Kick-off: model triple-expansion marine steam engine

Model engineers and maritime collectors ask us for a working bench model of a ship's engine, one that shows three-stage expansion and really runs on steam. We will build 30 a year.

**Use.** It stands free on a table indoors and runs for short sessions on wet steam or compressed air. The owner oils it before a run and wipes it dry afterwards. It needs to run ahead only. Cranks, rods and valve gear must be in open view as it runs.

**Supply.** The owner's boiler gives 2 to 4 bar gauge, and its safety valve lifts at 4 bar. Steam and exhaust lines end in 1/4 in x 40 ME unions with 60 degree cones, and the engine must take both.

**Targets**
- It keeps turning on 2 bar and runs steadily from 200 to 1,000 rpm.
- All pressure parts hold a proof test at 8 bar.
- It is no more than 220 mm long, 110 mm deep and 220 mm high over everything that sticks out.
- It weighs no more than 4.5 kg, so that it can be lifted off a shelf.
- Water that condenses in a cold engine can be let out by hand, without tools, before the run.
- The owner can centre the valves with hand tools.

**Our means.** We are a small model-engineering works with manual and CNC machine tools, grinding, brazing, sheet-metal and woodworking benches. Outside we can call on foundries, plating and heat-treatment firms, laser and water-jet cutters, moulders, printing bureaus, gear cutters, and stockists of bar, tube, seals and fasteners.

The designer's answer:

**Two pressures size the engine**

Two pressures matter: 2 bar, on which it must still turn, and 8 bar, which it must survive. I choose bores of 16, 24 and 32 mm on an 18 mm stroke, so the low-pressure (LP) piston has four times the area of the high-pressure (HP) one. At 8 bar the LP piston pushes 0.8 × 804 = 643 N. I use that for the running gear, although the LP cylinder normally sees far less.

On 2 bar I estimate 1.5 J of work a turn against 1.0 J of friction, still to be tested. Bores of 12, 18 and 24 would cut the work to 0.84 J, while friction falls at best with the bore, to about 0.75 J. That leaves almost nothing. Bores of 20, 30 and 40 add 18 mm of length and raise the LP thrust to 1,005 N. They would still fit in 220 mm, but not in 4.5 kg.

**Where three valves can go**

The intermediate (IP) and LP cylinders stand at the ends of one block, with flat slide valves in chests on its end faces. The lids face outwards, so the port faces can be lapped and the valves seen while they are set. The spindles stand directly over their eccentrics. Chests on the front would put the LP spindle at least 16 + 6 = 22 mm off the shaft's plane, and every valve would need a cranked drive.

The middle cylinder has no free end. Between its bore and the IP bore there are 16.5 mm; a chest 12 mm deep would leave 4.5 mm for two walls and the steam passages, and no way in. So the middle place goes to the HP cylinder, where the steam takes up least room, with a small piston valve 19 mm behind the shaft's plane. The valve is 5.98 mm in a reamed 6 mm bore. Only this valve needs a cranked fork.

The steam passages are drilled 2 mm: one to each end of the HP cylinder, two for the IP, three for the LP. At 1,000 rpm the mean piston speed is 0.6 m/s, so the LP passages see 0.6 × 804 / 9.4 = 51 m/s and the HP ones 38 m/s.

Running ahead only, each valve needs one eccentric. It has 2.5 mm of offset and leads its crank by 120 degrees. With 1.2 mm of lap, a port opens 1.3 mm.

**Crankshaft and guides**

Three cranks at 120 degrees even out the torque. The shaft is turned from solid C45, because a pressed-up one would have to hold that spacing in webs only 5.4 mm thick. The HP eccentric is trapped between two cranks, so it is solid with the shaft. The other two are separate sheaves, each set by a screw on a flat.

Three bearings are enough. The LP crank bends its pin by 643 × 20.5 × 21 / 41.5 = 6,670 N·mm, which is 135 MPa in a 7.95 mm pin; normalised C45 yields at 305 MPa or more. The IP and HP cranks share a longer span, but together give less, about 5,900 N·mm. A fourth bearing would only add length.

The webs reach 17 mm from the shaft's axis and the bedplate is 15 mm deep, so the plinth has a 5 mm sump under them. Plinth and bedplate together lift the 75 mm flywheel 12.5 mm off the table.

Frames on both sides would hide the motion. I use three bronze columns in front, which carry the crosshead guides, and three slim steel ones behind. In this direction of rotation the side thrust presses the slippers back against the guide strips, not against the columns. With 4 bar on the LP piston it is 322 × 0.22 = 71 N on about 64 mm² of strip, or 1.1 MPa. Wear at that pressure on oiled faces is still to be tested; wider slippers would lower it.

**Steam, water and seals**

Steam at 4 bar is at about 152 °C and carries oil. EPDM rubber stands steam but swells in oil, so gaskets and rings are FKM, in a peroxide-cured grade made for steam. The piston rings are squeezed only 5 %, since friction decides whether the engine runs on 2 bar; steam presses them to the bore. On compressed air nothing condenses in the lubricator, so it feeds no oil; another way to oil the cylinders must be settled before release.

A slide valve can lift 0.2 mm off its face and let water past. A piston valve can't. So both ends of the HP cylinder get a drain valve; one more serves the IP chest and one the bottom of the LP cylinder. Each opens in two turns by its own wheel, and a cross pin keeps its spindle in.

The worst cover joint is the LP one: about 900 mm² at 8 bar is 720 N on eight M2 bolts, 90 N each, or 55 MPa at the thread root.

**Making thirty a year**

Bedplate, columns, bearing caps and elbows are cast in bronze with 1 to 2 degrees of draft and 1.5 mm of stock on the main machined faces. The cylinder block is milled from solid bronze, so its passages are straight drillings and its inside corners are round. Pockets under the cladding take about 90 g out of it.

Rods, crossheads, straps, forks and slide valves are milled from bar, and big ends and straps are bored with their halves bolted together on fitted bolts. Cylinder covers, pistons, sheaves, flywheel and valve fittings are turned, with reliefs behind the threads; the bottom covers are then milled round their column pads. Valve spindles, piston rods and rear columns come from bright stainless bar. The fork pins are 420 stainless with a hardened, ground shank, so that they don't gall in their stainless eyes. Gaskets are water-jet cut, as FKM gives off toxic fumes under a laser; cladding is laser cut. Pipes are bent to radii of at least 1.5 diameters and silver-soldered. The plinth is routed mahogany. Plain nuts, O-rings, dowels and standard screws are bought; tall-headed and fitted bolts are turned from hexagon bar.

**Putting it together**

The connecting rods, crossheads and HP strap go on the crankshaft, which is laid in the bedplate and capped. The block is built up aside with valves, bottom covers and columns, then lowered over the crossheads; the column feet are bolted last. The engine goes on its plinth. The pistons drop in from above and their rods screw into the crossheads. Top covers and the outer eccentrics follow, the valves are centred and the chests closed, and the flywheel goes on. Cladding, drains, pipes, stop valve and lubricator come last.

**Check against the brief**

The buyer's answer on the view, the oiling on compressed air, and the sums and changes named below still hold up the release of the model that follows.

- Size: met, at 192 × 93 × 198 mm, or 200 mm high with the stop valve open, against 220 × 110 × 220 mm.
- Mass: not shown yet. I calculate 4.47 kg, 0.03 kg under the 4.5 kg allowed. The solid block and cast frame carry much of it, and I keep them for stiffness and simple drilling. On a solid plinth the engine would weigh 4.56 kg, 0.06 kg over, so the plinth is hollowed from below: 109 × 60 × 24 mm of mahogany at 0.6 g/cm³ is 94 g. That leaves 6 mm of wood under the sump. Wood and castings can vary by more than the 30 g in hand, so the block needs deeper pockets for a wider margin, and the first engine must be weighed.
- Unions: met; inlet and exhaust both have the 1/4 in x 40 thread and 60 degree cone.
- 8 bar: to be tested. If the LP piston pulls on its connecting rod with 643 N, each big-end bolt carries 322 N, or 197 MPa in its 1.44 mm thread neck. A crosshead pin that stepped down to its thread inside the fork would be worse off: half the load would bend its 2.3 mm neck over at least 1.5 mm, which is 322 × 1.5 / 1.19, or about 400 MPa, unless the nut's clamping took a share. So the pin's 3.95 mm shank runs through both cheeks of the fork, where even a 3 mm arm gives 322 × 3 / 6.05 = 160 MPa. Its nut is set in thread-locking compound and stops on the shank's end with 0.1 mm of play, so it can't draw the fork shut. That leaves the big-end bolts as the more stressed, so I test them and the pin first. Annealed 303 may yield at 190 MPa, so these bolts need cold-drawn bar of certified higher yield. Before release I must also work out the preload, here and in the cover bolts, and the bending of the big-end cap, which is only 1.5 mm thick under the crankpin.
- Turning on 2 bar, and 200 to 1,000 rpm: to be tested. The flywheel's rim stores only about 0.05 J at 200 rpm, so slow running rests on the three cranks.
- Draining by hand: to be tested. The IP cylinder and the top of the LP one rely on their slide valves lifting, and the HP drain drips on the bedplate's flange and the IP one on the plinth's edge, which both need wiping. The LP drain drips past the plinth on the table, and the IP one can too, so both pipes must be rerouted. If the valves don't lift, those spaces need drain valves too.
- Open view: missed in part. From behind, rods and valve gear show, but the cranks dip into the bedplate for half of each turn; from the front the 21 mm guides hide the crossheads. A lower bedplate, which the model doesn't have, would show more but weaken the frame. How low it can go has still to be worked out, so I ask the buyer first: is this view open enough?
- Centring valves: met with hand tools for the slide valves, which move in steps of half a turn, 0.25 mm. For the HP valve the lubricator must come out and be sealed in again; it is round, and needs spanner flats that the model doesn't have yet.

Two more weak spots are mine. Cut-off is uneven, about 81 % of the down-stroke and 71 % of the up-stroke, because the connecting rod is short. And with the exhaust open to air, I estimate that the LP cylinder adds work only above about 3 bar; below that the others drag it round.

design.py (build123d, millimetres) builds the pieces and their assembly, and ends with product, the parts list, where each made piece names the folder of its shop programs. Its other words: bodies: what moves as one, the first standing still; joins: how the copies of a body hold; joints: a tree, each at 0 in the pose drawn; holds_by: the pair that keeps a setting, or hand, or load; stops: copies that meet at the end of a range; loops: pins that close a linkage; order: each copy with the way it comes from, and how far; show: about six seconds of the product at work; yearly: how many are made in a year; spec: the ratings, loads, sizes and flows of such a product. Part 1 of 3:

FILE: design.py
"""Model triple-expansion marine steam engine: IP cylinder on the left, HP in the middle, LP by the flywheel."""
from functools import cache
from math import asin, atan2, cos, degrees, radians, sin, tan
from typing import NamedTuple

from build123d import *


# Plinth and bedplate
PLINTH_L, PLINTH_W, PLINTH_H, PLINTH_EDGE, SUMP_DEEP = 133, 84, 35, 1.5, 5
PLINTH_HOLLOW = (109, 60, 24)  # routed from below, to save weight
BED_L, BED_W, BED_H, FLANGE_W, FLANGE_T, RIB_T = 128, 62, 15, 80, 3.5, 3
RIB_X, HOLD_X, HOLD_Y, PIT_W, PIT_R, COVE, DRAFT, STOCK = 21.5, 53, 36, 39, 3.5, 2, 2, 1.5
BEARING_X, BEARING_W, SEAT_D, BRASS_L, BRASS_RIM = (-58.5, 17, 58.5), 11, 12, 13, 14
CAP_L, CAP_T, CAP_R, CAP_BOLT_Y, CUP_D, CUP_H = 28, 7, 9, 9.5, 7.5, 16.5
DOWEL_D, DOWEL_L, DOWEL_OUT, PEG_OUT, CAP_DOWEL = 2, 6, 2, 1.2, (3.3, 8)  # dowels of caps and columns, and the brasses' pegs
DOWEL_DEEP, DOWEL_SLOT = DOWEL_OUT + 0.3, (2.4, 2.02)  # the second dowel of a pair enters a slot that points at the first
SHAFT_Z = PLINTH_H + BED_H

# Crank train
PLAY = 0.05  # running clearance, taken off the shaft
FITTED_D, CLOSE_FIT = 2.5, 0.02  # reamed holes of the fitted bolts in big ends and straps, and their clearance
SHAFT_D, SHAFT_ENDS, THROW, CRANK_W, WEB_R, WEB_W, COLLAR_D = 8, (-81, 109), 9, 23, 17, 14, 12
POSE = -25  # the LP crank's angle from top dead centre
WHEEL_X, WHEEL_D, WHEEL_W, RECESS_D, RECESS_DEEP, RECESS_R, HUB_D = 88.5, 75, 13.5, 55, 5.5, 2, 24
HUB_ENDS, WHEEL_SCREW, FLAT_DEEP, FLAT_L = (-3, 20.5), 17, 0.5, 7
ROD_L, ROD_W, BIG_END_L, BIG_END_T, BIG_BOLT_Y, SHANK, FORK_R, FORK_DEEP = 42, 12, 16.5, 5.5, 6, 5, 4, 6.5
CROSS_W, CROSS_ENDS, SLIPPER_W, SLIPPER_T, WRIST_D = 6, (-5, 11.5), 12, 3, 4
PISTON_T, PISTON_ROD_D, NUT_WELL, NUT_WELL_D, SPANNER_R = 10.5, 4, 3.5, 9, 6.2
CORD, RING_GROOVE, RING_DEEP = 1.5, 2, 1.42  # a piston ring is squeezed only 5 %, so that the engine turns freely

# Columns
COLUMN_H, FOOT_L, FOOT_W, FOOT_T, FOOT_Y, FOOT_BOLT_X = 82, 30, 10, 6, -24.5, 11
COLUMN_BASE, COLUMN_HEAD, HEAD_Y = (14, 10), (10.5, 7), -16
HEAD_RELIEF = 0.2  # the head stands clear of the cover, so that only its lug seats
LUG_W, LUG_T, LUG_Y, PAD_H, LUG_SCREW, HEAD_DOWELS = 12.5, 4, (-13.5, -5.5), 3, (3.6, -8.6), (-16.5, -7.7)  # behind the head, under a pad of the cover
GUIDE_W, GUIDE_T, GUIDE_Y, GUIDE_ENDS, STRIP_W, STRIP_T, STRIP_X, STRIP_PITCH = 21, 6, -8, (22, 60), 6.5, 1.5, 8.25, 28
REAR_X, REAR_Y, REAR_D, REAR_WELL = (-58, 14.5, 58), 23, 5, 6

# Cylinder block
BLOCK_L, BLOCK_H, FRONT, BACK, BACK_L, BULGE, BULGE_ANGLE, BULGE_BLEND = 158, 34, -20, 27, 130, 4, 25, 10.5
BASE_T, SPIGOT, TOP_T, CROWN_H, DISC_T, BUTTON_D, BUTTON_H = 4, 2.2, 3, 6.5, 1.8, 9.5, 3.5
BOX_H, GLAND_T, GLAND_X, PACKING_D, PACKING_DEEP = 11, 3, 7, 6.6, 5
COUNTERBORE, COUNTERBORE_DEEP, LEAD_IN = 0.5, 6, 30  # lets a piston ring pass the steam notches
JOINT, GASKET_T, UNSQUEEZED = 0.4, 0.8, 1.25  # rubber sheet under covers and lids, and under flanges, as bolted down
HALF = BLOCK_H / 2
BLOCK_Z = SHAFT_Z + COLUMN_H + BASE_T + JOINT + HALF


class Stage(NamedTuple):
    x: float
    bore: float
    cover: float
    crown: float
    crank: float  # degrees ahead of the LP crank
    top_bolts: tuple  # count, first angle
    base_bolts: tuple
    strap_x: float
    passage_x: float  # upright steam passages
    passage_y: tuple


STAGES = {"IP": Stage(-40, 24, 40, 28, 240, (7, 270), (6, 0), -73, -54.5, (-6.5, -3.5)),
          "HP": Stage(-3.5, 16, 32, 21, 120, (6, 0), (4, 45), -19, -13.5, (5.5,)),
          "LP": Stage(37.5, 32, 49, 38, 0, (8, 22.5), (8, 22.5), 73, 56, (-3, 0, 3))}
IP, HP, LP = STAGES.values()

# Valves and ports
PORT, BRIDGE, EXHAUST, PORT_L, PORT_DEEP, EXHAUST_DEEP, LAP, STEAM_WAY = 2, 2, 4, 18, 3, 9, 1.2, 4
PORT_Z = EXHAUST / 2 + BRIDGE + PORT / 2
VALVE_L, HOLLOW_L = 2 * (PORT_Z + LAP) + PORT, 2 * PORT_Z - PORT
FACE_X, CHEST_W, CHEST_H, CHEST_R, VALVE_W, VALVE_T, DRIVE_NUT = 67, 26, 22, 3.5, 22, 9, (5, 12, 4)
NOTCH_W, NOTCH_R, NOTCH_DEEP, HP_VALVE, HP_VALVE_D, BELT_Z, BELT_DEEP = 3, 1.2, 3.5, (-20.5, 19), 6, 10.5, 7
FLUTES, FLUTE_DEEP = [(HP.x, -HP.bore / 2), (LP.x, LP.bore / 2)], 5.5  # keep the lower drains open behind the pistons
AIR_POCKETS, AIR_H, AIR_DEEP = {FRONT: [(-19.5, 15), (12, 14)], BACK: [(-43.5, 21), (18, 18)]}, 14, 11  # x and length, under the cladding
PORT_COVER_X, PORT_COVER_H, PORT_COVER_T = (-30, 6.5), 28, 5

# Valve gear
ECCENTRIC, ADVANCE, SHEAVE_D, SHEAVE_RIM, SHEAVE_W = 2.5, 120, 16, 18, 8
SHEAVE_FLAT = 4  # a flat under each sheave takes its set screw and fixes the valve's timing
STRAP_W, STRAP_R, STRAP_L, STRAP_LUG, STRAP_BOLT_Y, STRAP_BOSS = 6, 10.5, 26, 7, 10.5, 15.5
LINK_L, HP_LINK_L, SPINDLE_D, RING_D, RING_H = 55, 46, 3, 6, 2
EYE_R, EYE_T, EYE_TAIL, EYE_SOCKET, FORK_W, FORK_H, FORK_SHOULDER, HP_FORK_H, KNUCKLE_D = 3, 4, 6.5, 3.5, 8.5, 6.5, 2, 8, 3.5
SPINDLE_BOX, HP_SPINDLE_BOX, TAIL_D, TAIL_END, DOME_D, DOME_H = 13.5, 21, 2.3, 67, 6, 11

# Lids, cladding, pipes and fittings
LID_W, LID_T, CLAD_T, CLAD_L = 39.5, 2.5, 0.5, 133
LID_BOLTS = [(y, z) for y in (-17, -6, 6, 17) for z in (-14, 14)] + [(-17, 4), (17, 4)]
CLAD_SCREWS = [(-62.5, 13.5), (18, 13.5), (18, -13.5), (64, 13.5), (64, -13.5)]
REAR_SCREWS = [(x, z) for x in (-60, 51) for z in (-6, 6)]
PORT_BOLTS = [(x, z) for x in (-27, 3.5) for z in (-11, 11)] + [(-14, 0)]
PIPE_D, PIPE_Y, PIPE_Z, ELBOW_X, ELBOW_D, ELBOW_L, ELBOW_SPIGOT = 10, -33.5, -1, (-58, 74), 12, 14, 4
OVAL_R, OVAL_EAR, OVAL_BOLT, OVAL_T, TRANSFER_WALL, PIPE_WALL = 7, 3.5, 9.5, 3, 1, 0.5
RECEIVER_D, RECEIVER_X, RECEIVER_Y, EXHAUST_X, SOLDER_DEEP = 5, -73, 46, 59, 2
DRAIN_D, DRAIN_BEND, DRAIN_Z, CHEST_DRAIN_Z, CHEST_DRAIN_LEAN = 3, 6, 12, -8.5, 45
LINK_LEG, LINK_BEND = 12, 4.5  # the nuts draw back along the legs, clear of the nipples, for soldering
COCK_AF, COCK_L, COCK_SEAT, COCK_SIDE, COCK_WAY, COCK_WHEEL, COCK_WHEEL_ENDS = 8, 13.5, 2.5, 4.5, 1.5, 10, (14, 16.5)
COCK_OUT, COCK_LIFT, COCK_SEAL, COCK_WAIST, KEEPER_D, KEEPER_X = 1, 1, 5, 2.4, 1, 1.8  # a cross pin in the spindle's waist keeps it in
UNION_L, UNION_NUT_L, UNION_DEEP, NIPPLE_L = 3.5, 6.5, 4, 1.5
STOP_AT, STOP_AF, STOP_ENDS, STOP_SEAT, STOP_WAY, STOP_NECK = (-5.5, 40, 7), 10, (-7, 10), -2.5, 2.5, 9
STOP_NUT_H, STOP_STEM, HANDWHEEL_D, HANDWHEEL_T, NOTCHES, NOTCH_D = 14, 31, 18, 3.5, 24, 1.5
STOP_LIFT, STOP_COLLAR, SQUARE, STEAM_PIPE_D, STEAM_PIPE_BORE = 2, (6.5, 1), (3.5, 2.6), 7.5, 3
STEM_SEAL, SEAL_GROOVE, SEAL_DEEP = 3.5, 1.4, 0.8  # a spindle's sealing bore, and the groove of a ring of 1 mm cord
TAKE_UP, RING_ROOM = 0.8, 0.4  # behind a shut valve's pin or collar, and under its ring, so that the cone can follow a seat that beds in
OILER_D, OILER_ENDS, OILER_WELL, OILER_TUBE, PLUG_RIM = 12.5, (6.5, 20), 12.5, (2, 14), (11.4, 0.8)

UP, DOWN, LEFT, RIGHT, FORE, AFT = (0, 0, 1), (0, 0, -1), (-1, 0, 0), (1, 0, 0), (0, -1, 0), (0, 1, 0)
WRIST_SIDE, KNUCKLE_SIDE = (LEFT, LEFT, RIGHT), (LEFT, RIGHT, RIGHT)  # where the pins' heads are
WRIST_AF, KNUCKLE_AF, BOX_AF, HP_BOX_AF, UNION_AF = 5.5, 5, 8, 9, 6.35  # hexagon bar
COARSE = {2: 0.4, 2.5: 0.45, 3: 0.5, 4: 0.7}
STAND = (Align.CENTER, Align.CENTER, Align.MIN)
HANG = (Align.CENTER, Align.CENTER, Align.MAX)


class Bore(NamedTuple):
    """A hole that ends in a drill's "point", "flat" or "through". With a pitch it is tapped to depth and drilled to core."""
    at: tuple
    way: tuple
    d: float
    depth: float
    end: str = "point"
    pitch: float = 0
    core: float = 0
    ream: bool = False
    sink: float = 0
    angle: float = 90  # of the countersink


class Stud(NamedTuple):
    """An outside thread on the Z axis, from its root to its tip."""
    d: float
    pitch: float
    root: float
    tip: float
    relief: float = 0
    angle: float = 60  # between the flanks


def tapped(at, way, d, depth, end="point", pitch=None, core=None):
    pitch = pitch or COARSE[d]
    return Bore(at, way, d, depth, end, pitch, core or (depth if end == "through" else depth + 2 * pitch))


def dowelled(at, way, depth):
    return Bore(at, way, DOWEL_D, depth, "flat", core=depth + 0.6, ream=True)


def shouldered(d, root, tip, pitch=None, angle=60):
    pitch = pitch or COARSE[d]
    return Stud(d, pitch, root, tip, 1.2 if pitch > 0.5 else 1, angle)


def spun(*points):
    """The solid of revolution about Z of a half section, given as (radius, z)."""
    return Solid.revolve(Face(Wire.make_polygon([(r, 0, z) for r, z in points])), 360, Axis.Z)


def drill(holes):
    cutters = []
    for h in holes:
        r, core = h.d / 2, (h.d - h.pitch - 0.2 * h.ream) / 2
        mouth = [(h.sink / 2, 0), (r, (h.sink / 2 - r) / tan(radians(h.angle / 2)))] if h.sink else [(r, 0)]
        below = [(core, h.depth), (core, h.core)] if h.core > h.depth else []
        floor = max(h.depth, h.core) + (0.6 * core if h.end == "point" else 0)
        cutters.append(Plane(h.at, z_dir=h.way).location * spun((0, 0), *mouth, (r, h.depth), *below, (0, floor)))
    add(cutters, mode=Mode.SUBTRACT)


def thread(*studs):
    for s in studs:
        way, r, minor = (1 if s.tip > s.root else -1), s.d / 2, s.d / 2 - 0.7 * s.pitch
        neck = s.root + way * s.relief
        root = [(minor, s.root), (minor, neck)] if s.relief else []
        add(spun((0, s.root), *root, (r, neck), (r, s.tip - way * (r - minor)), (minor, s.tip), (0, s.tip)))


def round_bar(d, z0, z1, mode=Mode.ADD):
    with Locations((0, 0, (z0 + z1) / 2)):
        Cylinder(d / 2, abs(z1 - z0), mode=mode)


def hex_bar(af, z0, z1):
    """A hexagon with its corners on X, chamfered at both ends."""
    flat, corner = af / 2 - 0.05, af * 0.6
    drop = (corner - flat) * tan(radians(30))
    prism = Solid.extrude(Face(Wire.make_polygon([Vector(af / 3 ** 0.5, 0, z0).rotate(Axis.Z, 60 * k) for k in range(6)])), (0, 0, z1 - z0))
    add(prism & spun((0, z0), (flat, z0), (corner, z0 + drop), (corner, z1 - drop), (flat, z1), (0, z1)))


def oval(r, ear, reach, grow=0):
    """A two-bolt flange's outline, long on X."""
    lean = asin((r - ear) / reach)
    touch = [((r + grow) * sin(lean), (r + grow) * cos(lean)), (reach + (ear + grow) * sin(lean), (ear + grow) * cos(lean))]
    with BuildSketch() as outline:
        with BuildLine():
            for s in (1, -1):
                (x0, y0), (x1, y1) = [(s * x, s * y) for x, y in touch]
                ThreePointArc((-x0, y0), (0, s * (r + grow)), (x0, y0))
                Line((x0, y0), (x1, y1))
                ThreePointArc((x1, y1), (s * (reach + ear + grow), 0), (x1, -y1))
                Line((x1, -y1), (x0, -y0))
        make_face()
    return outline.sketch


def bolt_circle(stage, bolts):
    count, first = bolts
    return [tuple(Vector(stage.cover / 2 - 2.5, 0).rotate(Axis.Z, first + 360 * k / count))[:2] for k in range(count)]


def thrown(angle, radius):
    """(y, z) of a pin at this angle from top dead centre."""
    return -radius * sin(radians(angle)), radius * cos(radians(angle))


# ---------------------------------------------------------------- frame
HOLD_DOWN = [(x, y) for x in (-HOLD_X, 0, HOLD_X) for y in (-HOLD_Y, HOLD_Y)]
PLINTH_HOLES = [Bore((x, y, PLINTH_H), DOWN, 2.1, 18) for x, y in HOLD_DOWN]


def make_plinth():
    with BuildPart() as plinth:
        Box(PLINTH_L, PLINTH_W, PLINTH_H, align=STAND)
        chamfer(plinth.edges().group_by(Axis.Z)[-1], PLINTH_EDGE)
        with BuildSketch(Plane.XY.offset(PLINTH_H)):
            RectangleRounded(BEARING_X[2] - BEARING_X[0] - BEARING_W, PIT_W, 6)
        extrude(amount=-SUMP_DEEP, mode=Mode.SUBTRACT)
        with BuildSketch():
            RectangleRounded(*PLINTH_HOLLOW[:2], 6)
        extrude(amount=PLINTH_HOLLOW[2], mode=Mode.SUBTRACT)
        drill(PLINTH_HOLES)
    return plinth.part


PITS = [(a + BEARING_W / 2, b - BEARING_W / 2) for a, b in zip(BEARING_X, BEARING_X[1:])]
CAP_BOLTS = [(x, y) for x in BEARING_X for y in (-CAP_BOLT_Y, CAP_BOLT_Y)]
FOOT_BOLTS = [(s.x + x, FOOT_Y) for s in STAGES.values() for x in (-FOOT_BOLT_X, FOOT_BOLT_X)]
CAP_DOWELS = [(k * CAP_DOWEL[0], k * CAP_DOWEL[1]) for k in (-1, 1)]
BED_HOLES = [*[tapped((x, y, 0), DOWN, 3, 7) for x, y in CAP_BOLTS + FOOT_BOLTS],
             *[dowelled((x + dx, y, 0), DOWN, DOWEL_L - DOWEL_OUT) for x in BEARING_X for dx, y in CAP_DOWELS],
             *[dowelled((x, 0, 0), DOWN, SEAT_D / 2 + DOWEL_L - PEG_OUT) for x in BEARING_X],
             *[Bore((x, y, -BED_H), UP, 3.4, FLANGE_T, "through") for x, y in HOLD_DOWN],
             *[Bore((x, REAR_Y, -BED_H), UP, 9, REAR_WELL, "flat") for x in REAR_X],
             *[Bore((x, REAR_Y, -BED_H), UP, 3.2, BED_H, "through") for x in REAR_X]]


@cache
def bed_casting():
    floor, ledge = -BED_H - STOCK, FLANGE_T - BED_H
    with BuildPart() as bed:
        with BuildSketch(Plane.XY.offset(floor)):
            Rectangle(BED_L + 2 * STOCK + 1.2, FLANGE_W)
        extrude(amount=ledge - floor, taper=DRAFT)
        with BuildSketch(Plane.XY.offset(ledge)):
            Rectangle(BED_L + 2 * STOCK + 0.8, BED_W + 1)
        extrude(amount=STOCK - ledge, taper=DRAFT)
        with BuildSketch(Plane.YZ):
            with Locations((0, ledge)):
                Rectangle(BED_W + 1 + 2 * COVE, COVE, align=(Align.CENTER, Align.MIN))
            with GridLocations(BED_W + 1 + 2 * COVE - 0.2, 0, 2, 1), Locations((0, ledge + COVE)):
                Circle(COVE, mode=Mode.SUBTRACT)
        extrude(amount=BED_L / 2, both=True)
        end_rib = (BED_L - RIB_T + STOCK - 1) / 2
        for x, t in ((-end_rib, RIB_T + STOCK), (-RIB_X, RIB_T), (RIB_X, RIB_T), (end_rib, RIB_T + STOCK)):
            for z, thin, width in ((ledge, 0, FLANGE_W - 1), (-0.5, 0.8, BED_W + 0.5)):
                with BuildSketch(Plane((x, 0, z))):
                    Rectangle(t - thin, width)
            loft(ruled=True)
        with BuildSketch(Plane.XY.offset(floor)):
            for a, b in PITS:
                with Locations(((a + b) / 2, 0)):
                    RectangleRounded(b - a - 3 * STOCK, PIT_W - 3 * STOCK, PIT_R)
        extrude(amount=BED_H + 2 * STOCK, taper=-DRAFT, mode=Mode.SUBTRACT)
    return bed.part


def make_bedplate():
    with BuildPart() as bed:
        add(bed_casting())
        Box(BED_L, 2 * FLANGE_W, BED_H, align=HANG, mode=Mode.INTERSECT)
        with BuildSketch():
            for a, b in PITS:
                with Locations(((a + b) / 2, 0)):
                    RectangleRounded(b - a, PIT_W, PIT_R)
        extrude(amount=-BED_H, mode=Mode.SUBTRACT)
        Cylinder(SEAT_D / 2, BED_L, rotation=(0, 90, 0), mode=Mode.SUBTRACT)
        drill(BED_HOLES)
    return bed.part


OIL_WAY, SPOT_D, SEAT_Y = 1.5, 16, 13.5
BRASS_HOLES = [Bore((0, 0, BRASS_L / 2), DOWN, SHAFT_D, BRASS_L, "through", ream=True),
               Bore((0, SHAFT_D / 2 - 0.2, 0), AFT, DOWEL_D + 0.1, (SEAT_D - SHAFT_D) / 2 + 0.2, "through")]


def make_main_brass():  # half of a flanged bush; the hole takes the bed's peg in the lower half and the oil in the upper
    with BuildPart() as brass:
        round_bar(BRASS_RIM, -BRASS_L / 2, BRASS_L / 2)
        round_bar(BRASS_RIM, -BEARING_W / 2 - PLAY, BEARING_W / 2 + PLAY, Mode.SUBTRACT)
        round_bar(SEAT_D, -BRASS_L / 2, BRASS_L / 2)
        drill(BRASS_HOLES)
        split(bisect_by=Plane.XZ, keep=Keep.BOTTOM)
    return brass.part


CAP_HOLES = [*[Bore((0, y, 0), UP, 3.2, CAP_T, "through") for y in (-CAP_BOLT_Y, CAP_BOLT_Y)],
             dowelled((*CAP_DOWELS[0], 0), UP, DOWEL_DEEP),
             Bore((0, 0, CUP_H), DOWN, 5.5, 5), Bore((0, 0, CUP_H), DOWN, OIL_WAY, CUP_H - SEAT_D / 2 + 0.2, "through")]


@cache
def cap_casting():
    """Bolt lugs, a domed back and the oil cup."""
    with BuildPart() as cap:
        with BuildSketch(Plane.XZ):
            with BuildLine():
                Polyline((CAP_L / 2 + 2, CAP_T + 1), (CAP_L / 2 + 2, -STOCK), (0, -STOCK), (0, CUP_H + 1), (CUP_D / 2 - 0.1, CUP_H + 1), (CUP_D / 2 + 0.1, CAP_R + 3))
                RadiusArc((CUP_D / 2 + 0.1, CAP_R + 3), (CAP_R, CAP_T + 1), 2 * CAP_R)
                Line((CAP_R, CAP_T + 1), (CAP_L / 2 + 2, CAP_T + 1))
            make_face()
        revolve(axis=Axis.Z)
        with BuildSketch(Plane.XY.offset(-STOCK)):
            SlotOverall(CAP_L + 0.5, BEARING_W + 2 * STOCK + 1, rotation=90)
        extrude(amount=CUP_H + 2 * STOCK, taper=DRAFT, mode=Mode.INTERSECT)
    return cap.part


def make_bearing_cap():
    with BuildPart() as cap:
        add(cap_casting())
        Box(BEARING_W, 2 * CAP_L, CUP_H, align=STAND, mode=Mode.INTERSECT)
        with Locations((0, -SEAT_Y, CAP_T), (0, SEAT_Y, CAP_T)):
            Cylinder(SPOT_D / 2, CUP_H, align=STAND, mode=Mode.SUBTRACT)
        Cylinder(SEAT_D / 2, BEARING_W, rotation=(0, 90, 0), mode=Mode.SUBTRACT)
        with BuildSketch():
            with Locations(CAP_DOWELS[1]):
                SlotOverall(*DOWEL_SLOT, rotation=degrees(atan2(CAP_DOWEL[1], CAP_DOWEL[0])))
        extrude(amount=DOWEL_DEEP, mode=Mode.SUBTRACT)
        drill(CAP_HOLES)
    return cap.part


STRIP_SCREWS = [(x, sum(GUIDE_ENDS) / 2 + z) for x in (-STRIP_X, STRIP_X) for z in (-STRIP_PITCH / 2, STRIP_PITCH / 2)]
HEAD_Z, LUG_Z, LUG_SCREWS = COLUMN_H - HEAD_RELIEF, COLUMN_H - PAD_H, [(k * LUG_SCREW[0], LUG_SCREW[1]) for k in (-1, 1)]
COLUMN_DOWELS = list(zip(HEAD_DOWELS, (COLUMN_H, LUG_Z)))

COLUMN_HOLES = [*[Bore((x, FOOT_Y, 0), UP, 3.2, FOOT_T, "through") for x in (-FOOT_BOLT_X, FOOT_BOLT_X)],
                *[tapped((x, GUIDE_Y, z), FORE, 2, GUIDE_T + 0.2, "through") for x, z in STRIP_SCREWS],
                *[Bore((x, y, LUG_Z), DOWN, 2.7, LUG_T + STOCK, "through") for x, y in LUG_SCREWS],
                dowelled((0, HEAD_DOWELS[0], HEAD_Z), DOWN, DOWEL_L - DOWEL_OUT - HEAD_RELIEF),
                Bore((0, HEAD_DOWELS[1], LUG_Z), DOWN, DOWEL_D, LUG_T + STOCK, "through", ream=True)]

@cache
def column_casting():
    """Parted on its middle plane, x = 0."""
    lean = (HEAD_Y - FOOT_Y) / COLUMN_H
    with BuildPart() as column:
        for z, (width, depth) in ((FOOT_T, COLUMN_BASE), (COLUMN_H + STOCK, COLUMN_HEAD)):
            with BuildSketch(Plane((0, FOOT_Y + lean * (z - FOOT_T), z))) as section:
                Polygon((0, -depth / 2 - 0.15), (width / 2, -depth / 2), (width / 2, depth / 2), (0, depth / 2 + 0.15),
                        (-width / 2, depth / 2), (-width / 2, -depth / 2), align=None)
                fillet([v for v in section.vertices() if abs(v.X) > 1], 1)
        loft(ruled=True)
        with BuildPart():
            with BuildSketch(Plane.YZ):
                with Locations((FOOT_Y, FOOT_T / 2)):
                    Rectangle(FOOT_W + 0.4, FOOT_T + 2 * STOCK)
            extrude(amount=FOOT_L / 2, both=True, taper=DRAFT / 2)
            with BuildSketch(Plane((0, FOOT_Y, -STOCK))):
                SlotOverall(FOOT_L, FOOT_W + 0.6)
            extrude(amount=FOOT_T + 2 * STOCK, mode=Mode.INTERSECT)
        for y0, y1, low, high, width in ((GUIDE_Y - GUIDE_T - 0.2, GUIDE_Y + STOCK, *GUIDE_ENDS, GUIDE_W), (HEAD_Y - 4, GUIDE_Y, *GUIDE_ENDS, COLUMN_HEAD[0] - 0.5),
                                         (HEAD_Y, LUG_Y[1] + STOCK, LUG_Z - LUG_T - STOCK, LUG_Z + STOCK, LUG_W)):
            with BuildSketch(Plane.YZ):
                with Locations(((y0 + y1) / 2, (low + high) / 2)):
                    RectangleRounded(y1 - y0, high - low, 1)
            extrude(amount=width / 2, both=True, taper=DRAFT / 2)
    return column.part


def make_column():
    with BuildPart() as column:
        add(column_casting())
        with BuildSketch(Plane.YZ):
            (root, tip), under, front = LUG_Y, LUG_Z - LUG_T, FOOT_Y - FOOT_W
            Polygon((front, 0), (GUIDE_Y, 0), (GUIDE_Y, under - LUG_T), (root, under - LUG_T), (root, under), (tip, under),
                    (tip, LUG_Z), (root, LUG_Z), (root, HEAD_Z), (front, HEAD_Z), align=None)
        extrude(amount=FOOT_L, both=True, mode=Mode.INTERSECT)
        with Locations((0, GUIDE_Y, GUIDE_ENDS[0] - 1)):
            Box(SLIPPER_W, 2 * SLIPPER_T, GUIDE_ENDS[1] - GUIDE_ENDS[0] + 2, align=STAND, mode=Mode.SUBTRACT)
        with BuildSketch(Plane.XZ.offset(-FOOT_Y)):
            with Locations([(s * (COLUMN_BASE[0] + FOOT_L) / 2, FOOT_T + 3) for s in (-1, 1)]):
                RectangleRounded(FOOT_L, 6, 1.5)
        extrude(amount=FOOT_W, both=True, mode=Mode.SUBTRACT)
        drill(COLUMN_HOLES)
    return column.part


def make_guide_strip():
    with BuildPart() as strip:
        with BuildSketch():
            with Locations((GUIDE_W / 2 - STRIP_X - STRIP_W / 2, 0)):
                RectangleRounded(STRIP_W, GUIDE_ENDS[1] - GUIDE_ENDS[0], 0.5)
            with GridLocations(0, STRIP_PITCH, 1, 2):
                Circle(1.2, mode=Mode.SUBTRACT)
        extrude(amount=STRIP_T)
    return strip.part


REAR_H = COLUMN_H + BASE_T + JOINT
REAR_STUDS = [shouldered(3, RING_H, REAR_WELL - BED_H - 4), shouldered(3, REAR_H, REAR_H + 6)]


def make_rear_column():
    with BuildPart() as column:
        round_bar(REAR_D, RING_H, REAR_H)
        thread(*REAR_STUDS)
    return column.part


RING_HOLES, COLLAR_HOLES = [tapped((0, 0, RING_H), DOWN, 3, RING_H, "through")], [Bore((0, 0, RING_H), DOWN, 3.2, RING_H, "through")]


def round_ring(holes):
    with BuildPart() as ring:
        round_bar(RING_D, 0, RING_H)
        chamfer(ring.edges().sort_by(Axis.Z)[-1], 0.6)
        drill(holes)
    return ring.part


def make_lock_ring():
    """A round lock nut, jammed against a strap or fork with pliers."""
    return round_ring(RING_HOLES)


def make_column_collar():
    return round_ring(COLLAR_HOLES)


# ---------------------------------------------------------------- crank train
PIN_L = ROD_W + 4 * PLAY
COLLARS = [(IP.x + CRANK_W / 2, HP.strap_x - SHEAVE_W / 2), (HP.x + CRANK_W / 2, BEARING_X[1] - BRASS_L / 2 - PLAY),
           (BEARING_X[1] + BRASS_L / 2 + PLAY, LP.x - CRANK_W / 2)]


def make_crankshaft():
    """Solid, with the HP eccentric on it. The LP crank points up."""
    def disc(d, x0, x1, centre=(0, 0)):
        with Locations(((x0 + x1) / 2, *centre)):
            Cylinder(d / 2, x1 - x0, rotation=(0, 90, 0))

    with BuildPart() as shaft:
        for x0, x1 in ((SHAFT_ENDS[0], IP.x - CRANK_W / 2), (HP.x + CRANK_W / 2, LP.x - CRANK_W / 2), (LP.x + CRANK_W / 2, SHAFT_ENDS[1])):
            disc(SHAFT_D - PLAY, x0, x1)
        ends = shaft.edges().filter_by(GeomType.CIRCLE).sort_by(Axis.X)
        chamfer([ends[0], ends[-1]], 0.5)
        for x0, x1 in COLLARS:
            disc(COLLAR_D, x0, x1)
        for stage in STAGES.values():
            pin = thrown(stage.crank, THROW)
            disc(SHAFT_D - PLAY, stage.x - PIN_L / 2, stage.x + PIN_L / 2, pin)
            with BuildSketch(Plane.YZ.offset(stage.x + PIN_L / 2), Plane.YZ.offset(stage.x - CRANK_W / 2)):
                Circle(WEB_R)
                with Locations(pin):
                    Circle(WEB_R, mode=Mode.INTERSECT)
                Rectangle(WEB_W, 3 * WEB_R, rotation=stage.crank, mode=Mode.INTERSECT)
            extrude(amount=(CRANK_W - PIN_L) / 2)
        centre, x = thrown(HP.crank + ADVANCE, ECCENTRIC), HP.strap_x
        disc(SHEAVE_D - PLAY, x - SHEAVE_W / 2, x + SHEAVE_W / 2, centre)
        disc(SHEAVE_RIM, x - SHEAVE_W / 2, x - STRAP_W / 2 - PLAY, centre)
        disc(SHEAVE_RIM, x + STRAP_W / 2 + PLAY, x + SHEAVE_W / 2, centre)
        with Locations((SHAFT_ENDS[1], 0, SHAFT_D / 2 - FLAT_DEEP)):
            Box(2 * FLAT_L, SHAFT_D, SHAFT_D, align=STAND, mode=Mode.SUBTRACT)
        with Locations([Rot(s.crank + ADVANCE, 0, 0) * Pos(s.strap_x, 0, SHAFT_D / 2 - FLAT_DEEP) for s in (IP, LP)]):
            Box(SHEAVE_FLAT, SHAFT_D, SHAFT_D, align=STAND, mode=Mode.SUBTRACT)
    return shaft.part


WHEEL_HOLES = [Bore((0, 0, HUB_ENDS[0]), UP, SHAFT_D, HUB_ENDS[1] - HUB_ENDS[0], "through", ream=True),
               tapped((HUB_D / 2, 0, WHEEL_SCREW), LEFT, 4, (HUB_D - SHAFT_D) / 2 + 0.6, "through")]


def make_flywheel():
    with BuildPart() as wheel:
        round_bar(WHEEL_D, 0, WHEEL_W)
        round_bar(HUB_D, *HUB_ENDS)
        chamfer([e for e in wheel.edges().filter_by(GeomType.CIRCLE) if e.radius > HUB_D or e.center().Z in HUB_ENDS], 0.4)
        with BuildSketch(Plane.XZ):
            with Locations([((RECESS_D + HUB_D) / 4, z) for z in (0, WHEEL_W)]):
                RectangleRounded((RECESS_D - HUB_D) / 2, 2 * RECESS_DEEP, RECESS_R)
        revolve(axis=Axis.Z, mode=Mode.SUBTRACT)
        drill(WHEEL_HOLES)
    return wheel.part


def fork_holes(z, width, gap, d, stud):
    """For a stepped pin, whose shoulder bears inside the far cheek: its nut can't draw the fork shut."""
    return [Bore((width / 2, 0, z), LEFT, d, (width - gap) / 2, "through", ream=True), Bore((width / 2, 0, z), LEFT, stud.d + 0.1, width, "through")]


HEAD_GAP, SHANK_FOOT, FORK_FOOT = 0.1, BIG_END_T + 2.5, ROD_L - FORK_DEEP - 3
WRIST_STUD = Stud(3, COARSE[3], -HEAD_GAP - ROD_W, -ROD_W - 3.5, 0.5)  # the shank fills both cheeks and stops the nut; the short relief leaves it 1.9 of thread
KNUCKLE_STUD = shouldered(2.5, -HEAD_GAP - (FORK_W + EYE_T) / 2, -FORK_W - 2.8)
ROD_HOLES = [Bore((ROD_W / 2, 0, ROD_L), LEFT, WRIST_D, ROD_W, "through", ream=True),
             *[Bore((0, y, 0), UP, FITTED_D, BIG_END_T, "through", ream=True) for y in (-BIG_BOLT_Y, BIG_BOLT_Y)],
             Bore(((ROD_W + SHANK) / 4, 0, SHAFT_D / 2 - 0.2), UP, OIL_WAY, SHANK_FOOT - SHAFT_D / 2 + 0.2, "through")]


def make_connecting_rod():
    with BuildPart() as rod:
        with BuildSketch(Plane.YZ) as side:
            Rectangle(BIG_END_L, BIG_END_T, align=(Align.CENTER, Align.MIN))
            Rectangle(SHANK, ROD_L, align=(Align.CENTER, Align.MIN))
            fillet([v for v in side.vertices() if v.Y == BIG_END_T and abs(v.X) < SHANK], 1.5)
            Polygon((-SHANK / 2, FORK_FOOT), (SHANK / 2, FORK_FOOT), (FORK_R, ROD_L), (-FORK_R, ROD_L), align=None)
            with Locations((0, ROD_L)):
                Circle(FORK_R)
            Circle(SHAFT_D / 2, mode=Mode.SUBTRACT)
        extrude(amount=ROD_W / 2, both=True)
        with Locations([(x, 0, SHANK_FOOT) for x in (-ROD_W / 2, ROD_W / 2)]):
            Box(ROD_W - SHANK, BIG_END_L, FORK_FOOT - SHANK_FOOT, align=STAND, mode=Mode.SUBTRACT)
        with Locations((0, 0, ROD_L - FORK_DEEP)):
            Box(CROSS_W, BIG_END_L, ROD_L, align=STAND, mode=Mode.SUBTRACT)
        drill(ROD_HOLES)
    return rod.part


BIG_CAP_HOLES = [Bore((0, y, 0), DOWN, FITTED_D, BIG_END_T, "through", ream=True) for y in (-BIG_BOLT_Y, BIG_BOLT_Y)]


def make_big_end_cap():
    with BuildPart() as cap:
        Box(ROD_W, BIG_END_L, BIG_END_T, align=HANG)
        Cylinder(SHAFT_D / 2, ROD_W, rotation=(0, 90, 0), mode=Mode.SUBTRACT)
        drill(BIG_CAP_HOLES)
    return cap.part


CROSS_HOLES = [Bore((CROSS_W / 2, 0, 0), LEFT, WRIST_D, CROSS_W, "through", ream=True),
               tapped((0, 0, CROSS_ENDS[1]), DOWN, 3, 5.8, core=6.7)]


def make_crosshead():
    with BuildPart() as head:
        with BuildSketch(Plane.XY.offset(CROSS_ENDS[0])):
            with Locations((0, FORK_R)):
                Rectangle(CROSS_W - 2 * PLAY, FORK_R - GUIDE_Y + 1, align=(Align.CENTER, Align.MAX))
            with Locations((0, GUIDE_Y - SLIPPER_T / 2)):
                Rectangle(SLIPPER_W - 2 * PLAY, SLIPPER_T - 2 * PLAY)
        extrude(amount=CROSS_ENDS[1] - CROSS_ENDS[0])
        drill(CROSS_HOLES)
    return head.part


def headed_pin(d, stud, af, head):
    with BuildPart() as pin:
        hex_bar(af, 0, head)
        round_bar(d, stud.root, 0)
        thread(stud)
    return pin.part


def make_crosshead_pin():
    return headed_pin(WRIST_D - PLAY, WRIST_STUD, WRIST_AF, 2)


PISTON_SEAT = BLOCK_Z - PISTON_T / 2 - SHAFT_Z - ROD_L  # above the crosshead pin
PISTON_STUDS = [shouldered(3, CROSS_ENDS[1], CROSS_ENDS[1] - 5), shouldered(3, PISTON_SEAT, PISTON_SEAT + PISTON_T - 0.5)]
PISTON_HOLES = [Bore((0, 0, PISTON_T), DOWN, NUT_WELL_D, NUT_WELL, "flat"), tapped((0, 0, PISTON_T), DOWN, 3, PISTON_T, "through"),
                *[Bore((x, 0, PISTON_T), DOWN, 1.5, 2.5) for x in (-SPANNER_R, SPANNER_R)]]  # a pin spanner unscrews the piston from above


def make_piston_rod():  # its lower shoulder has a lead-in for the packing
    r, foot = PISTON_ROD_D / 2, CROSS_ENDS[1]
    with BuildPart() as rod:
        add(spun((0, foot), (r - 0.2, foot), (r, foot + 0.6), (r, PISTON_SEAT), (0, PISTON_SEAT)))
        thread(*PISTON_STUDS)
    return rod.part


def piston(stage):
    with BuildPart() as body:
        round_bar(stage.bore - 0.08, 0, PISTON_T)
        chamfer(body.edges().filter_by(GeomType.CIRCLE), 0.3)
        round_bar(stage.bore, (PISTON_T - RING_GROOVE) / 2, (PISTON_T + RING_GROOVE) / 2, Mode.SUBTRACT)
        round_bar(stage.bore - 2 * RING_DEEP, 1, PISTON_T - 1)
        drill(PISTON_HOLES)
    return body.part


def make_ip_piston():
    return piston(IP)


def make_hp_piston():
    return piston(HP)


def make_lp_piston():
    return piston(LP)


# ---------------------------------------------------------------- cylinders
END = BLOCK_L / 2
DRAIN_PORTS = [((IP.strap_x, FRONT, CHEST_DRAIN_Z), AFT, None), ((HP.x, FRONT, DRAIN_Z), AFT, HP), ((LP.x, BACK, -DRAIN_Z), FORE, LP), ((HP.x, FRONT, -DRAIN_Z), AFT, HP)]
BLOCK_HOLES = [
    *[tapped((s.x + x, y, HALF), DOWN, 2, 6) for s in STAGES.values() for x, y in bolt_circle(s, s.top_bolts)],
    *[tapped((s.x + x, y, -HALF), UP, 2, 5) for s in STAGES.values() for x, y in bolt_circle(s, s.base_bolts)],
    *[tapped((x, REAR_Y, -HALF), UP, 3, 7) for x in REAR_X],
    # steam passages from the cylinder ends to the ports
    *[Bore((s.passage_x, y, k * HALF), (0, 0, -k), PORT, HALF - PORT_Z + 0.5) for s in STAGES.values() for y in s.passage_y for k in (1, -1)],
    *[Bore((k * FACE_X, y, z), (-k, 0, 0), PORT, FACE_X - k * s.passage_x + 0.5) for k, s in ((-1, IP), (1, LP)) for y in s.passage_y for z in (-PORT_Z, PORT_Z)],
    *[Bore((HP.passage_x, BACK, z), FORE, PORT, BACK - HP.passage_y[0] + 0.5) for z in (-PORT_Z, PORT_Z)],
    # valve spindles, HP valve bore, lids and port cover
    *[tapped((s.strap_x, 0, k * HALF), (0, 0, -k), 6, HALF - CHEST_H / 2, "through", 0.75) for s in (IP, LP) for k in (1, -1)],
    Bore((*HP_VALVE, HALF), DOWN, HP_VALVE_D, BLOCK_H, "through", ream=True),
    *[tapped((*HP_VALVE, k * HALF), (0, 0, -k), 7, 7.2, pitch=0.75, core=8.2) for k in (1, -1)],
    *[tapped((k * END, y, z), (-k, 0, 0), 2, 6) for k in (-1, 1) for y, z in LID_BOLTS],
    *[tapped((x, BACK, z), FORE, 2.5, 5.5) for x, z in PORT_BOLTS],
    # IP exhaust, LP inlet, IP inlet and LP exhaust
    Bore((ELBOW_X[0], FRONT, PIPE_Z), AFT, STEAM_WAY, -FRONT),
    Bore((ELBOW_X[1], FRONT, PIPE_Z), AFT, STEAM_WAY, -FRONT - CHEST_W / 2, "through"),
    Bore((RECEIVER_X, -FRONT, 0), FORE, STEAM_WAY, -FRONT - CHEST_W / 2, "through"),
    Bore((EXHAUST_X, BACK, 0), FORE, STEAM_WAY, BACK), tapped((EXHAUST_X, BACK, 0), FORE, 6, 8.2, pitch=0.75),
    *[tapped((x, FRONT, PIPE_Z + z), AFT, 2.5, 5, "flat") for x in ELBOW_X for z in (-OVAL_BOLT, OVAL_BOLT)],
    *[tapped((RECEIVER_X, -FRONT, z), FORE, 2.5, 5, "flat") for z in (-OVAL_BOLT, OVAL_BOLT)],
    # drains and cladding
    *[tapped(at, way, 5, 6.8, pitch=0.5) for at, way, _ in DRAIN_PORTS],
    *[Bore(at, way, COCK_WAY, abs(at[1]) - stage.bore / 2 + 0.2, "through") for at, way, stage in DRAIN_PORTS if stage],
    *[tapped((x, FRONT, z), AFT, 2, 4.5) for x, z in CLAD_SCREWS],
    *[tapped((x, BACK, z), FORE, 2, 4.5) for x, z in REAR_SCREWS]]


def front_line(x, out=0):
    """The block's front from -x to x, swelling round the LP cylinder; out is the distance in front of it."""
    a, crest = radians(BULGE_ANGLE), BULGE - FRONT
    apex, shift = crest / cos(a), out * tan(a / 2)
    foot = (apex + FRONT) / tan(a) + shift
    corners = [(-x, FRONT - out), (LP.x - foot, FRONT - out), (LP.x, -(crest + out) / cos(a)), (LP.x + foot, FRONT - out), (x, FRONT - out)]
    with BuildLine() as line:
        FilletPolyline(*corners, radius=[BULGE_BLEND - out, crest + out, BULGE_BLEND - out])
    return line.line


CHANNEL_X = HP_VALVE[0] - HP_VALVE_D / 2 + PORT / 2
# the steam belt, the two ports and the exhaust of the HP valve: width and (x, z) centre line in the block's back
HP_CHANNELS = [(PORT, [(CHANNEL_X, BELT_Z), (STOP_AT[0], BELT_Z), (STOP_AT[0], -BELT_Z), (CHANNEL_X, -BELT_Z)]),
               *[(PORT, [(CHANNEL_X, z), (HP.passage_x + 0.5, z)]) for z in (-PORT_Z, PORT_Z)],
               (EXHAUST, [(HP_VALVE[0] - 1, 0), (HP_VALVE[0] + 1, 0)])]


def notches():
    """Where the steam passages open into the cylinders' ends: (x, y, length, width)."""
    return [((s.x + s.passage_x) / 2, sum(s.passage_y) / len(s.passage_y), abs(s.x - s.passage_x) + NOTCH_W, s.passage_y[-1] - s.passage_y[0] + NOTCH_W)
            for s in STAGES.values()]

@cache
def make_cylinder_block():
    with BuildPart() as block:
        with BuildSketch(Plane.XY.offset(-HALF)):
            with BuildLine():
                add(front_line(END))
                Polyline((END, FRONT), (END, -FRONT), (BACK_L / 2, -FRONT), (BACK_L / 2, BACK), (-BACK_L / 2, BACK),
                         (-BACK_L / 2, -FRONT), (-END, -FRONT), (-END, FRONT))
            make_face()
            for stage in STAGES.values():
                with Locations((stage.x, 0)):
                    Circle(stage.bore / 2, mode=Mode.SUBTRACT)
        extrude(amount=BLOCK_H)
        for stage in STAGES.values():
            r, floor = stage.bore / 2 + COUNTERBORE, HALF - COUNTERBORE_DEEP
            with Locations((stage.x, 0, 0)):
                add(spun((0, HALF), (r, HALF), (r, floor), (r - 1, floor - 1 / tan(radians(LEAD_IN))), (0, floor - 2)), mode=Mode.SUBTRACT)
        with BuildSketch(Plane.XY.offset(HALF), Plane.XY.offset(-HALF)):
            for x, y, length, width in notches():
                with Locations((x, y)):
                    RectangleRounded(length, width, NOTCH_R)
        extrude(amount=NOTCH_DEEP, both=True, mode=Mode.SUBTRACT)
        with BuildSketch(Plane.XY.offset(-HALF)):
            with Locations(FLUTES):
                RectangleRounded(NOTCH_W, NOTCH_W, NOTCH_R)
        extrude(amount=FLUTE_DEEP, mode=Mode.SUBTRACT)
        for k in (-1, 1):
            port_face = Plane((k * FACE_X, 0, 0), x_dir=AFT, z_dir=(k, 0, 0))
            with BuildSketch(port_face):
                RectangleRounded(CHEST_W, CHEST_H, CHEST_R)
            extrude(amount=END - FACE_X, mode=Mode.SUBTRACT)
            with BuildSketch(port_face):
                with GridLocations(0, 2 * PORT_Z, 1, 2):
                    SlotOverall(PORT_L, PORT)
            extrude(amount=-PORT_DEEP, mode=Mode.SUBTRACT)
            with BuildSketch(port_face):
                SlotOverall(PORT_L, EXHAUST)
            extrude(amount=-EXHAUST_DEEP, mode=Mode.SUBTRACT)
        with BuildSketch(Plane.XZ.offset(-BACK)):
            for width, path in HP_CHANNELS:
                for a, b in zip(path, path[1:]):
                    SlotCenterPoint((Vector(a) + Vector(b)) / 2, b, width)
        extrude(amount=BELT_DEEP, mode=Mode.SUBTRACT)
        for face, pockets in AIR_POCKETS.items():
            with BuildSketch(Plane.XZ.offset(-face)):
                for x, length in pockets:
                    with Locations((x, 0)):
                        RectangleRounded(length, AIR_H, CHEST_R)
            extrude(amount=AIR_DEEP, both=True, mode=Mode.SUBTRACT)
        drill(BLOCK_HOLES)
    return block.part


def cover_gasket(stage, bolts):
    with BuildPart() as gasket:
        with BuildSketch():
            Circle(stage.cover / 2)
            Circle(stage.bore / 2 + COUNTERBORE + 0.1, mode=Mode.SUBTRACT)
            with Locations(bolt_circle(stage, bolts)):
                Circle(1.1, mode=Mode.SUBTRACT)
        extrude(amount=JOINT * UNSQUEEZED)
    return gasket.part


def make_ip_top_gasket():
    return cover_gasket(IP, IP.top_bolts)


def make_ip_bottom_gasket():
    return cover_gasket(IP, IP.base_bolts)


def make_hp_top_gasket():
    return cover_gasket(HP, HP.top_bolts)


def make_hp_bottom_gasket():
    return cover_gasket(HP, HP.base_bolts)


def make_lp_gasket():
    return cover_gasket(LP, LP.top_bolts)


def top_holes(stage):
    return [tapped((0, 0, CROWN_H), DOWN, 3, 5), *[Bore((x, y, TOP_T), DOWN, 2.2, TOP_T, "through") for x, y in bolt_circle(stage, stage.top_bolts)]]


def top_cover(stage):
    with BuildPart() as cover:
        round_bar(stage.cover, 0, TOP_T)
        chamfer(cover.edges().sort_by(Axis.Z)[-1], 0.3)
        round_bar(stage.crown, TOP_T, CROWN_H)
        round_bar(stage.bore + 2 * COUNTERBORE - PLAY, -SPIGOT, 0)
        drill(top_holes(stage))
    return cover.part


def make_ip_top_cover():
    return top_cover(IP)


def make_hp_top_cover():
    return top_cover(HP)


def make_lp_top_cover():
    return top_cover(LP)


DISC_HOLES = [Bore((0, 0, DISC_T), DOWN, 3.2, DISC_T, "through")]


def cover_disc(stage):
    rim = stage.crown / 2 - 0.7
    with BuildPart() as disc:
        add(spun((0, 0), (rim, 0), (rim, 0.5), (BUTTON_D / 2, DISC_T), (0, DISC_T)))
        drill(DISC_HOLES)
    return disc.part


def make_ip_disc():
    return cover_disc(IP)


def make_hp_disc():
    return cover_disc(HP)


def make_lp_disc():
    return cover_disc(LP)


BUTTON_STUD = shouldered(3, 0, -6)


def make_button():
    with BuildPart() as button:
        round_bar(BUTTON_D, 0, BUTTON_H)
        fillet(button.edges().sort_by(Axis.Z)[-1], 2.5)
        thread(BUTTON_STUD)
    return button.part


BOX_Z, PAD_Z, PAD_Y = -BASE_T - BOX_H, -BASE_T - PAD_H, LUG_Y[0] + 1


def base_holes(stage):
    return [Bore((0, 0, BOX_Z), UP, PACKING_D, PACKING_DEEP, "flat"), Bore((0, 0, SPIGOT), DOWN, PISTON_ROD_D + 0.1, SPIGOT - BOX_Z, "through"),
            *[tapped((x, 0, BOX_Z), UP, 2, 6) for x in (-GLAND_X, GLAND_X)],
            *[Bore((x, y, -BASE_T), UP, 2.2, BASE_T, "through") for x, y in bolt_circle(stage, stage.base_bolts)],
            # the column's screws and dowels end short of the steam
            *[tapped((x, y, PAD_Z), UP, 2.5, 4.8, "flat") for x, y in LUG_SCREWS],
            dowelled((0, HEAD_DOWELS[1], PAD_Z), UP, DOWEL_DEEP)]


def bottom_cover(stage):
    with BuildPart() as cover:
        with BuildSketch() as flange:
            Circle(stage.cover / 2)
            if stage.cover / 2 < -FRONT:  # a tongue reaches out to the column
                with Locations((0, FRONT / 2)):
                    RectangleRounded(COLUMN_HEAD[0] + 1, -FRONT - 0.5, 1)
                fillet([v for v in flange.vertices() if abs(Vector(v).length - stage.cover / 2) < 0.01 and v.Y < -1], 2.2)
        extrude(amount=-BASE_T)
        with BuildSketch(Plane.XY.offset(-BASE_T)):
            add(oval(5, 2.8, GLAND_X))
        extrude(amount=-BOX_H)
        with BuildSketch(Plane.XY.offset(-BASE_T)) as pad:
            add(oval(5, 2.8, GLAND_X))
            Rectangle(LUG_W, -PAD_Y, align=(Align.CENTER, Align.MAX))
            fillet([v for v in pad.vertices() if abs(abs(v.X) - LUG_W / 2) < 0.01 and v.Y < -1], 2.2)
        extrude(amount=-PAD_H)
        with BuildSketch(Plane.XY.offset(-BASE_T)):
            with Locations((0, HEAD_DOWELS[0])):
                SlotOverall(*DOWEL_SLOT, rotation=90)
        extrude(amount=DOWEL_DEEP, mode=Mode.SUBTRACT)
        round_bar(stage.bore - PLAY, 0, SPIGOT)
        drill(base_holes(stage))
    return cover.part


def make_ip_bottom_cover():
    return bottom_cover(IP)


def make_hp_bottom_cover():
    return bottom_cover(HP)


def make_lp_bottom_cover():
    return bottom_cover(LP)


GLAND_NOSE = PACKING_DEEP - 2
GLAND_HOLES = [Bore((0, 0, GLAND_NOSE), DOWN, PISTON_ROD_D + 0.1, GLAND_NOSE + GLAND_T, "through"),
               *[Bore((x, 0, 0), DOWN, 2.2, GLAND_T, "through") for x in (-GLAND_X, GLAND_X)]]


def make_rod_gland():
    with BuildPart() as gland:
        extrude(oval(5, 2.8, GLAND_X), GLAND_T, dir=DOWN)
        round_bar(PACKING_D - 0.15, 0, GLAND_NOSE)
        drill(GLAND_HOLES)
    return gland.part


LID_HOLES = [Bore((y, z, LID_T), DOWN, 2.2, LID_T, "through") for y, z in LID_BOLTS]


def make_chest_lid():
    with BuildPart() as lid:
        Box(LID_W, BLOCK_H, LID_T, align=STAND)
        drill(LID_HOLES)
    return lid.part


def make_lid_gasket():
    with BuildPart() as gasket:
        with BuildSketch():
            Rectangle(LID_W, BLOCK_H)
            RectangleRounded(CHEST_W, CHEST_H, CHEST_R, mode=Mode.SUBTRACT)
            with Locations(LID_BOLTS):
                Circle(1.2, mode=Mode.SUBTRACT)
        extrude(amount=JOINT * UNSQUEEZED)
    return gasket.part


PORT_PIPES = [(HP_VALVE[0], 0), STOP_AT[::2]]
PORT_COVER_HOLES = [*[Bore((x, z, 0), DOWN, 2.7, PORT_COVER_T, "through") for x, z in PORT_BOLTS],
                    *[Bore((x, z, 0), DOWN, STEAM_WAY, PORT_COVER_T, "through") for x, z in PORT_PIPES],
                    *[Bore((x, z, -PORT_COVER_T), UP, d + 0.1, SOLDER_DEEP, "flat") for (x, z), d in zip(PORT_PIPES, (RECEIVER_D, STEAM_PIPE_D))]]


def port_outline(grow=0):
    with BuildSketch() as outline:
        with Locations((sum(PORT_COVER_X) / 2, 0)):
            RectangleRounded(PORT_COVER_X[1] - PORT_COVER_X[0] + 2 * grow, PORT_COVER_H + 2 * grow, 2)
    return outline.sketch


def make_port_cover():
    with BuildPart() as cover:
        extrude(port_outline(), -PORT_COVER_T)
        drill(PORT_COVER_HOLES)
    return cover.part


def make_port_gasket():
    with BuildPart() as gasket:
        with BuildSketch():
            add(port_outline())
            with Locations(PORT_BOLTS):
                Circle(1.4, mode=Mode.SUBTRACT)
            with Locations(PORT_PIPES):
                Circle(STEAM_WAY / 2, mode=Mode.SUBTRACT)
        extrude(amount=JOINT * UNSQUEEZED)
    return gasket.part


def make_front_cladding():
    with BuildPart() as sheet:
        with BuildSketch(Plane.XY.offset(-HALF)):
            with BuildLine():
                add([front_line(CLAD_L / 2), front_line(CLAD_L / 2, CLAD_T)])
                for x in (-CLAD_L / 2, CLAD_L / 2):
                    Line((x, FRONT), (x, FRONT - CLAD_T))
            make_face()
        extrude(amount=BLOCK_H)
        with BuildSketch(Plane.XZ.offset(-FRONT)):
            add(front_cutouts())
        extrude(amount=CLAD_T, mode=Mode.SUBTRACT)
    return sheet.part


def front_cutouts():
    with BuildSketch() as cutouts:
        with Locations(CLAD_SCREWS):
            Circle(1.2)
        with Locations((HP.x, DRAIN_Z), (HP.x, -DRAIN_Z)):
            Circle(3)
        with Locations((ELBOW_X[0], PIPE_Z)):
            add(oval(OVAL_R, OVAL_EAR, OVAL_BOLT, 0.3), rotation=90)
    return cutouts.sketch


def make_rear_cladding():
    with BuildPart() as sheet:
        with BuildSketch():
            Rectangle(BACK_L, BLOCK_H)
            add(port_outline(0.3), mode=Mode.SUBTRACT)
            for spots, r in ((REAR_SCREWS, 1.2), ([(LP.x, -DRAIN_Z)], 3), ([(EXHAUST_X, 0)], 4.9)):
                with Locations(spots):
                    Circle(r, mode=Mode.SUBTRACT)
        extrude(amount=CLAD_T)
    return sheet.part


# ---------------------------------------------------------------- valve gear
SHEAVE_HOLES = [Bore((-ECCENTRIC, 0, SHEAVE_W / 2), DOWN, SHAFT_D, SHEAVE_W, "through", ream=True),
                tapped((SHEAVE_D / 2, 0, 0), LEFT, 3, (SHEAVE_D - SHAFT_D) / 2 + ECCENTRIC + 0.4, "through")]


def make_sheave():
    with BuildPart() as sheave:
        round_bar(SHEAVE_RIM, -SHEAVE_W / 2, SHEAVE_W / 2)
        round_bar(SHEAVE_RIM, -STRAP_W / 2 - PLAY, STRAP_W / 2 + PLAY, Mode.SUBTRACT)
        round_bar(SHEAVE_D - PLAY, -SHEAVE_W / 2, SHEAVE_W / 2)
        drill(SHEAVE_HOLES)
    return sheave.part


STRAP_HOLES = [Bore((0, y, 0), UP, FITTED_D, STRAP_LUG, "through", ream=True) for y in (-STRAP_BOLT_Y, STRAP_BOLT_Y)]
STRAP_OIL = Bore((0, *thrown(-32, STRAP_R)), (0, *thrown(-32, -1)), OIL_WAY, STRAP_R - SHEAVE_D / 2 + 0.2, "through")  # behind the boss
UPPER_STRAP_HOLES = [*STRAP_HOLES, STRAP_OIL, tapped((0, 0, STRAP_BOSS), DOWN, 3, 5.2, core=6)]
LINK_FOOT = STRAP_BOSS - 4.3
LOWER_STRAP_HOLES = [*STRAP_HOLES, Bore((0, 0, STRAP_R), DOWN, 2.2, STRAP_R - SHEAVE_D / 2 + 0.2, "through")]  # lets a key reach the sheave's screw


def half_strap(holes):
    with BuildPart() as strap:
        with BuildSketch(Plane.YZ):
            Circle(STRAP_R)
            Rectangle(STRAP_L, 2 * STRAP_LUG)
            Circle(SHEAVE_D / 2, mode=Mode.SUBTRACT)
            split(bisect_by=Plane.ZX)
        extrude(amount=STRAP_W / 2, both=True)
        drill(holes)
    return strap.part


def make_lower_strap():
    return half_strap(LOWER_STRAP_HOLES)


def make_upper_strap():
    with BuildPart() as strap:
        add(half_strap(STRAP_HOLES))
        with Locations((0, 0, SHEAVE_D / 2 + 1)):
            Box(STRAP_W, STRAP_W, STRAP_R - SHEAVE_D / 2 - 0.5, align=STAND)
        round_bar(STRAP_W - 0.2, STRAP_R, STRAP_BOSS)
        drill(UPPER_STRAP_HOLES[-2:])
    return strap.part
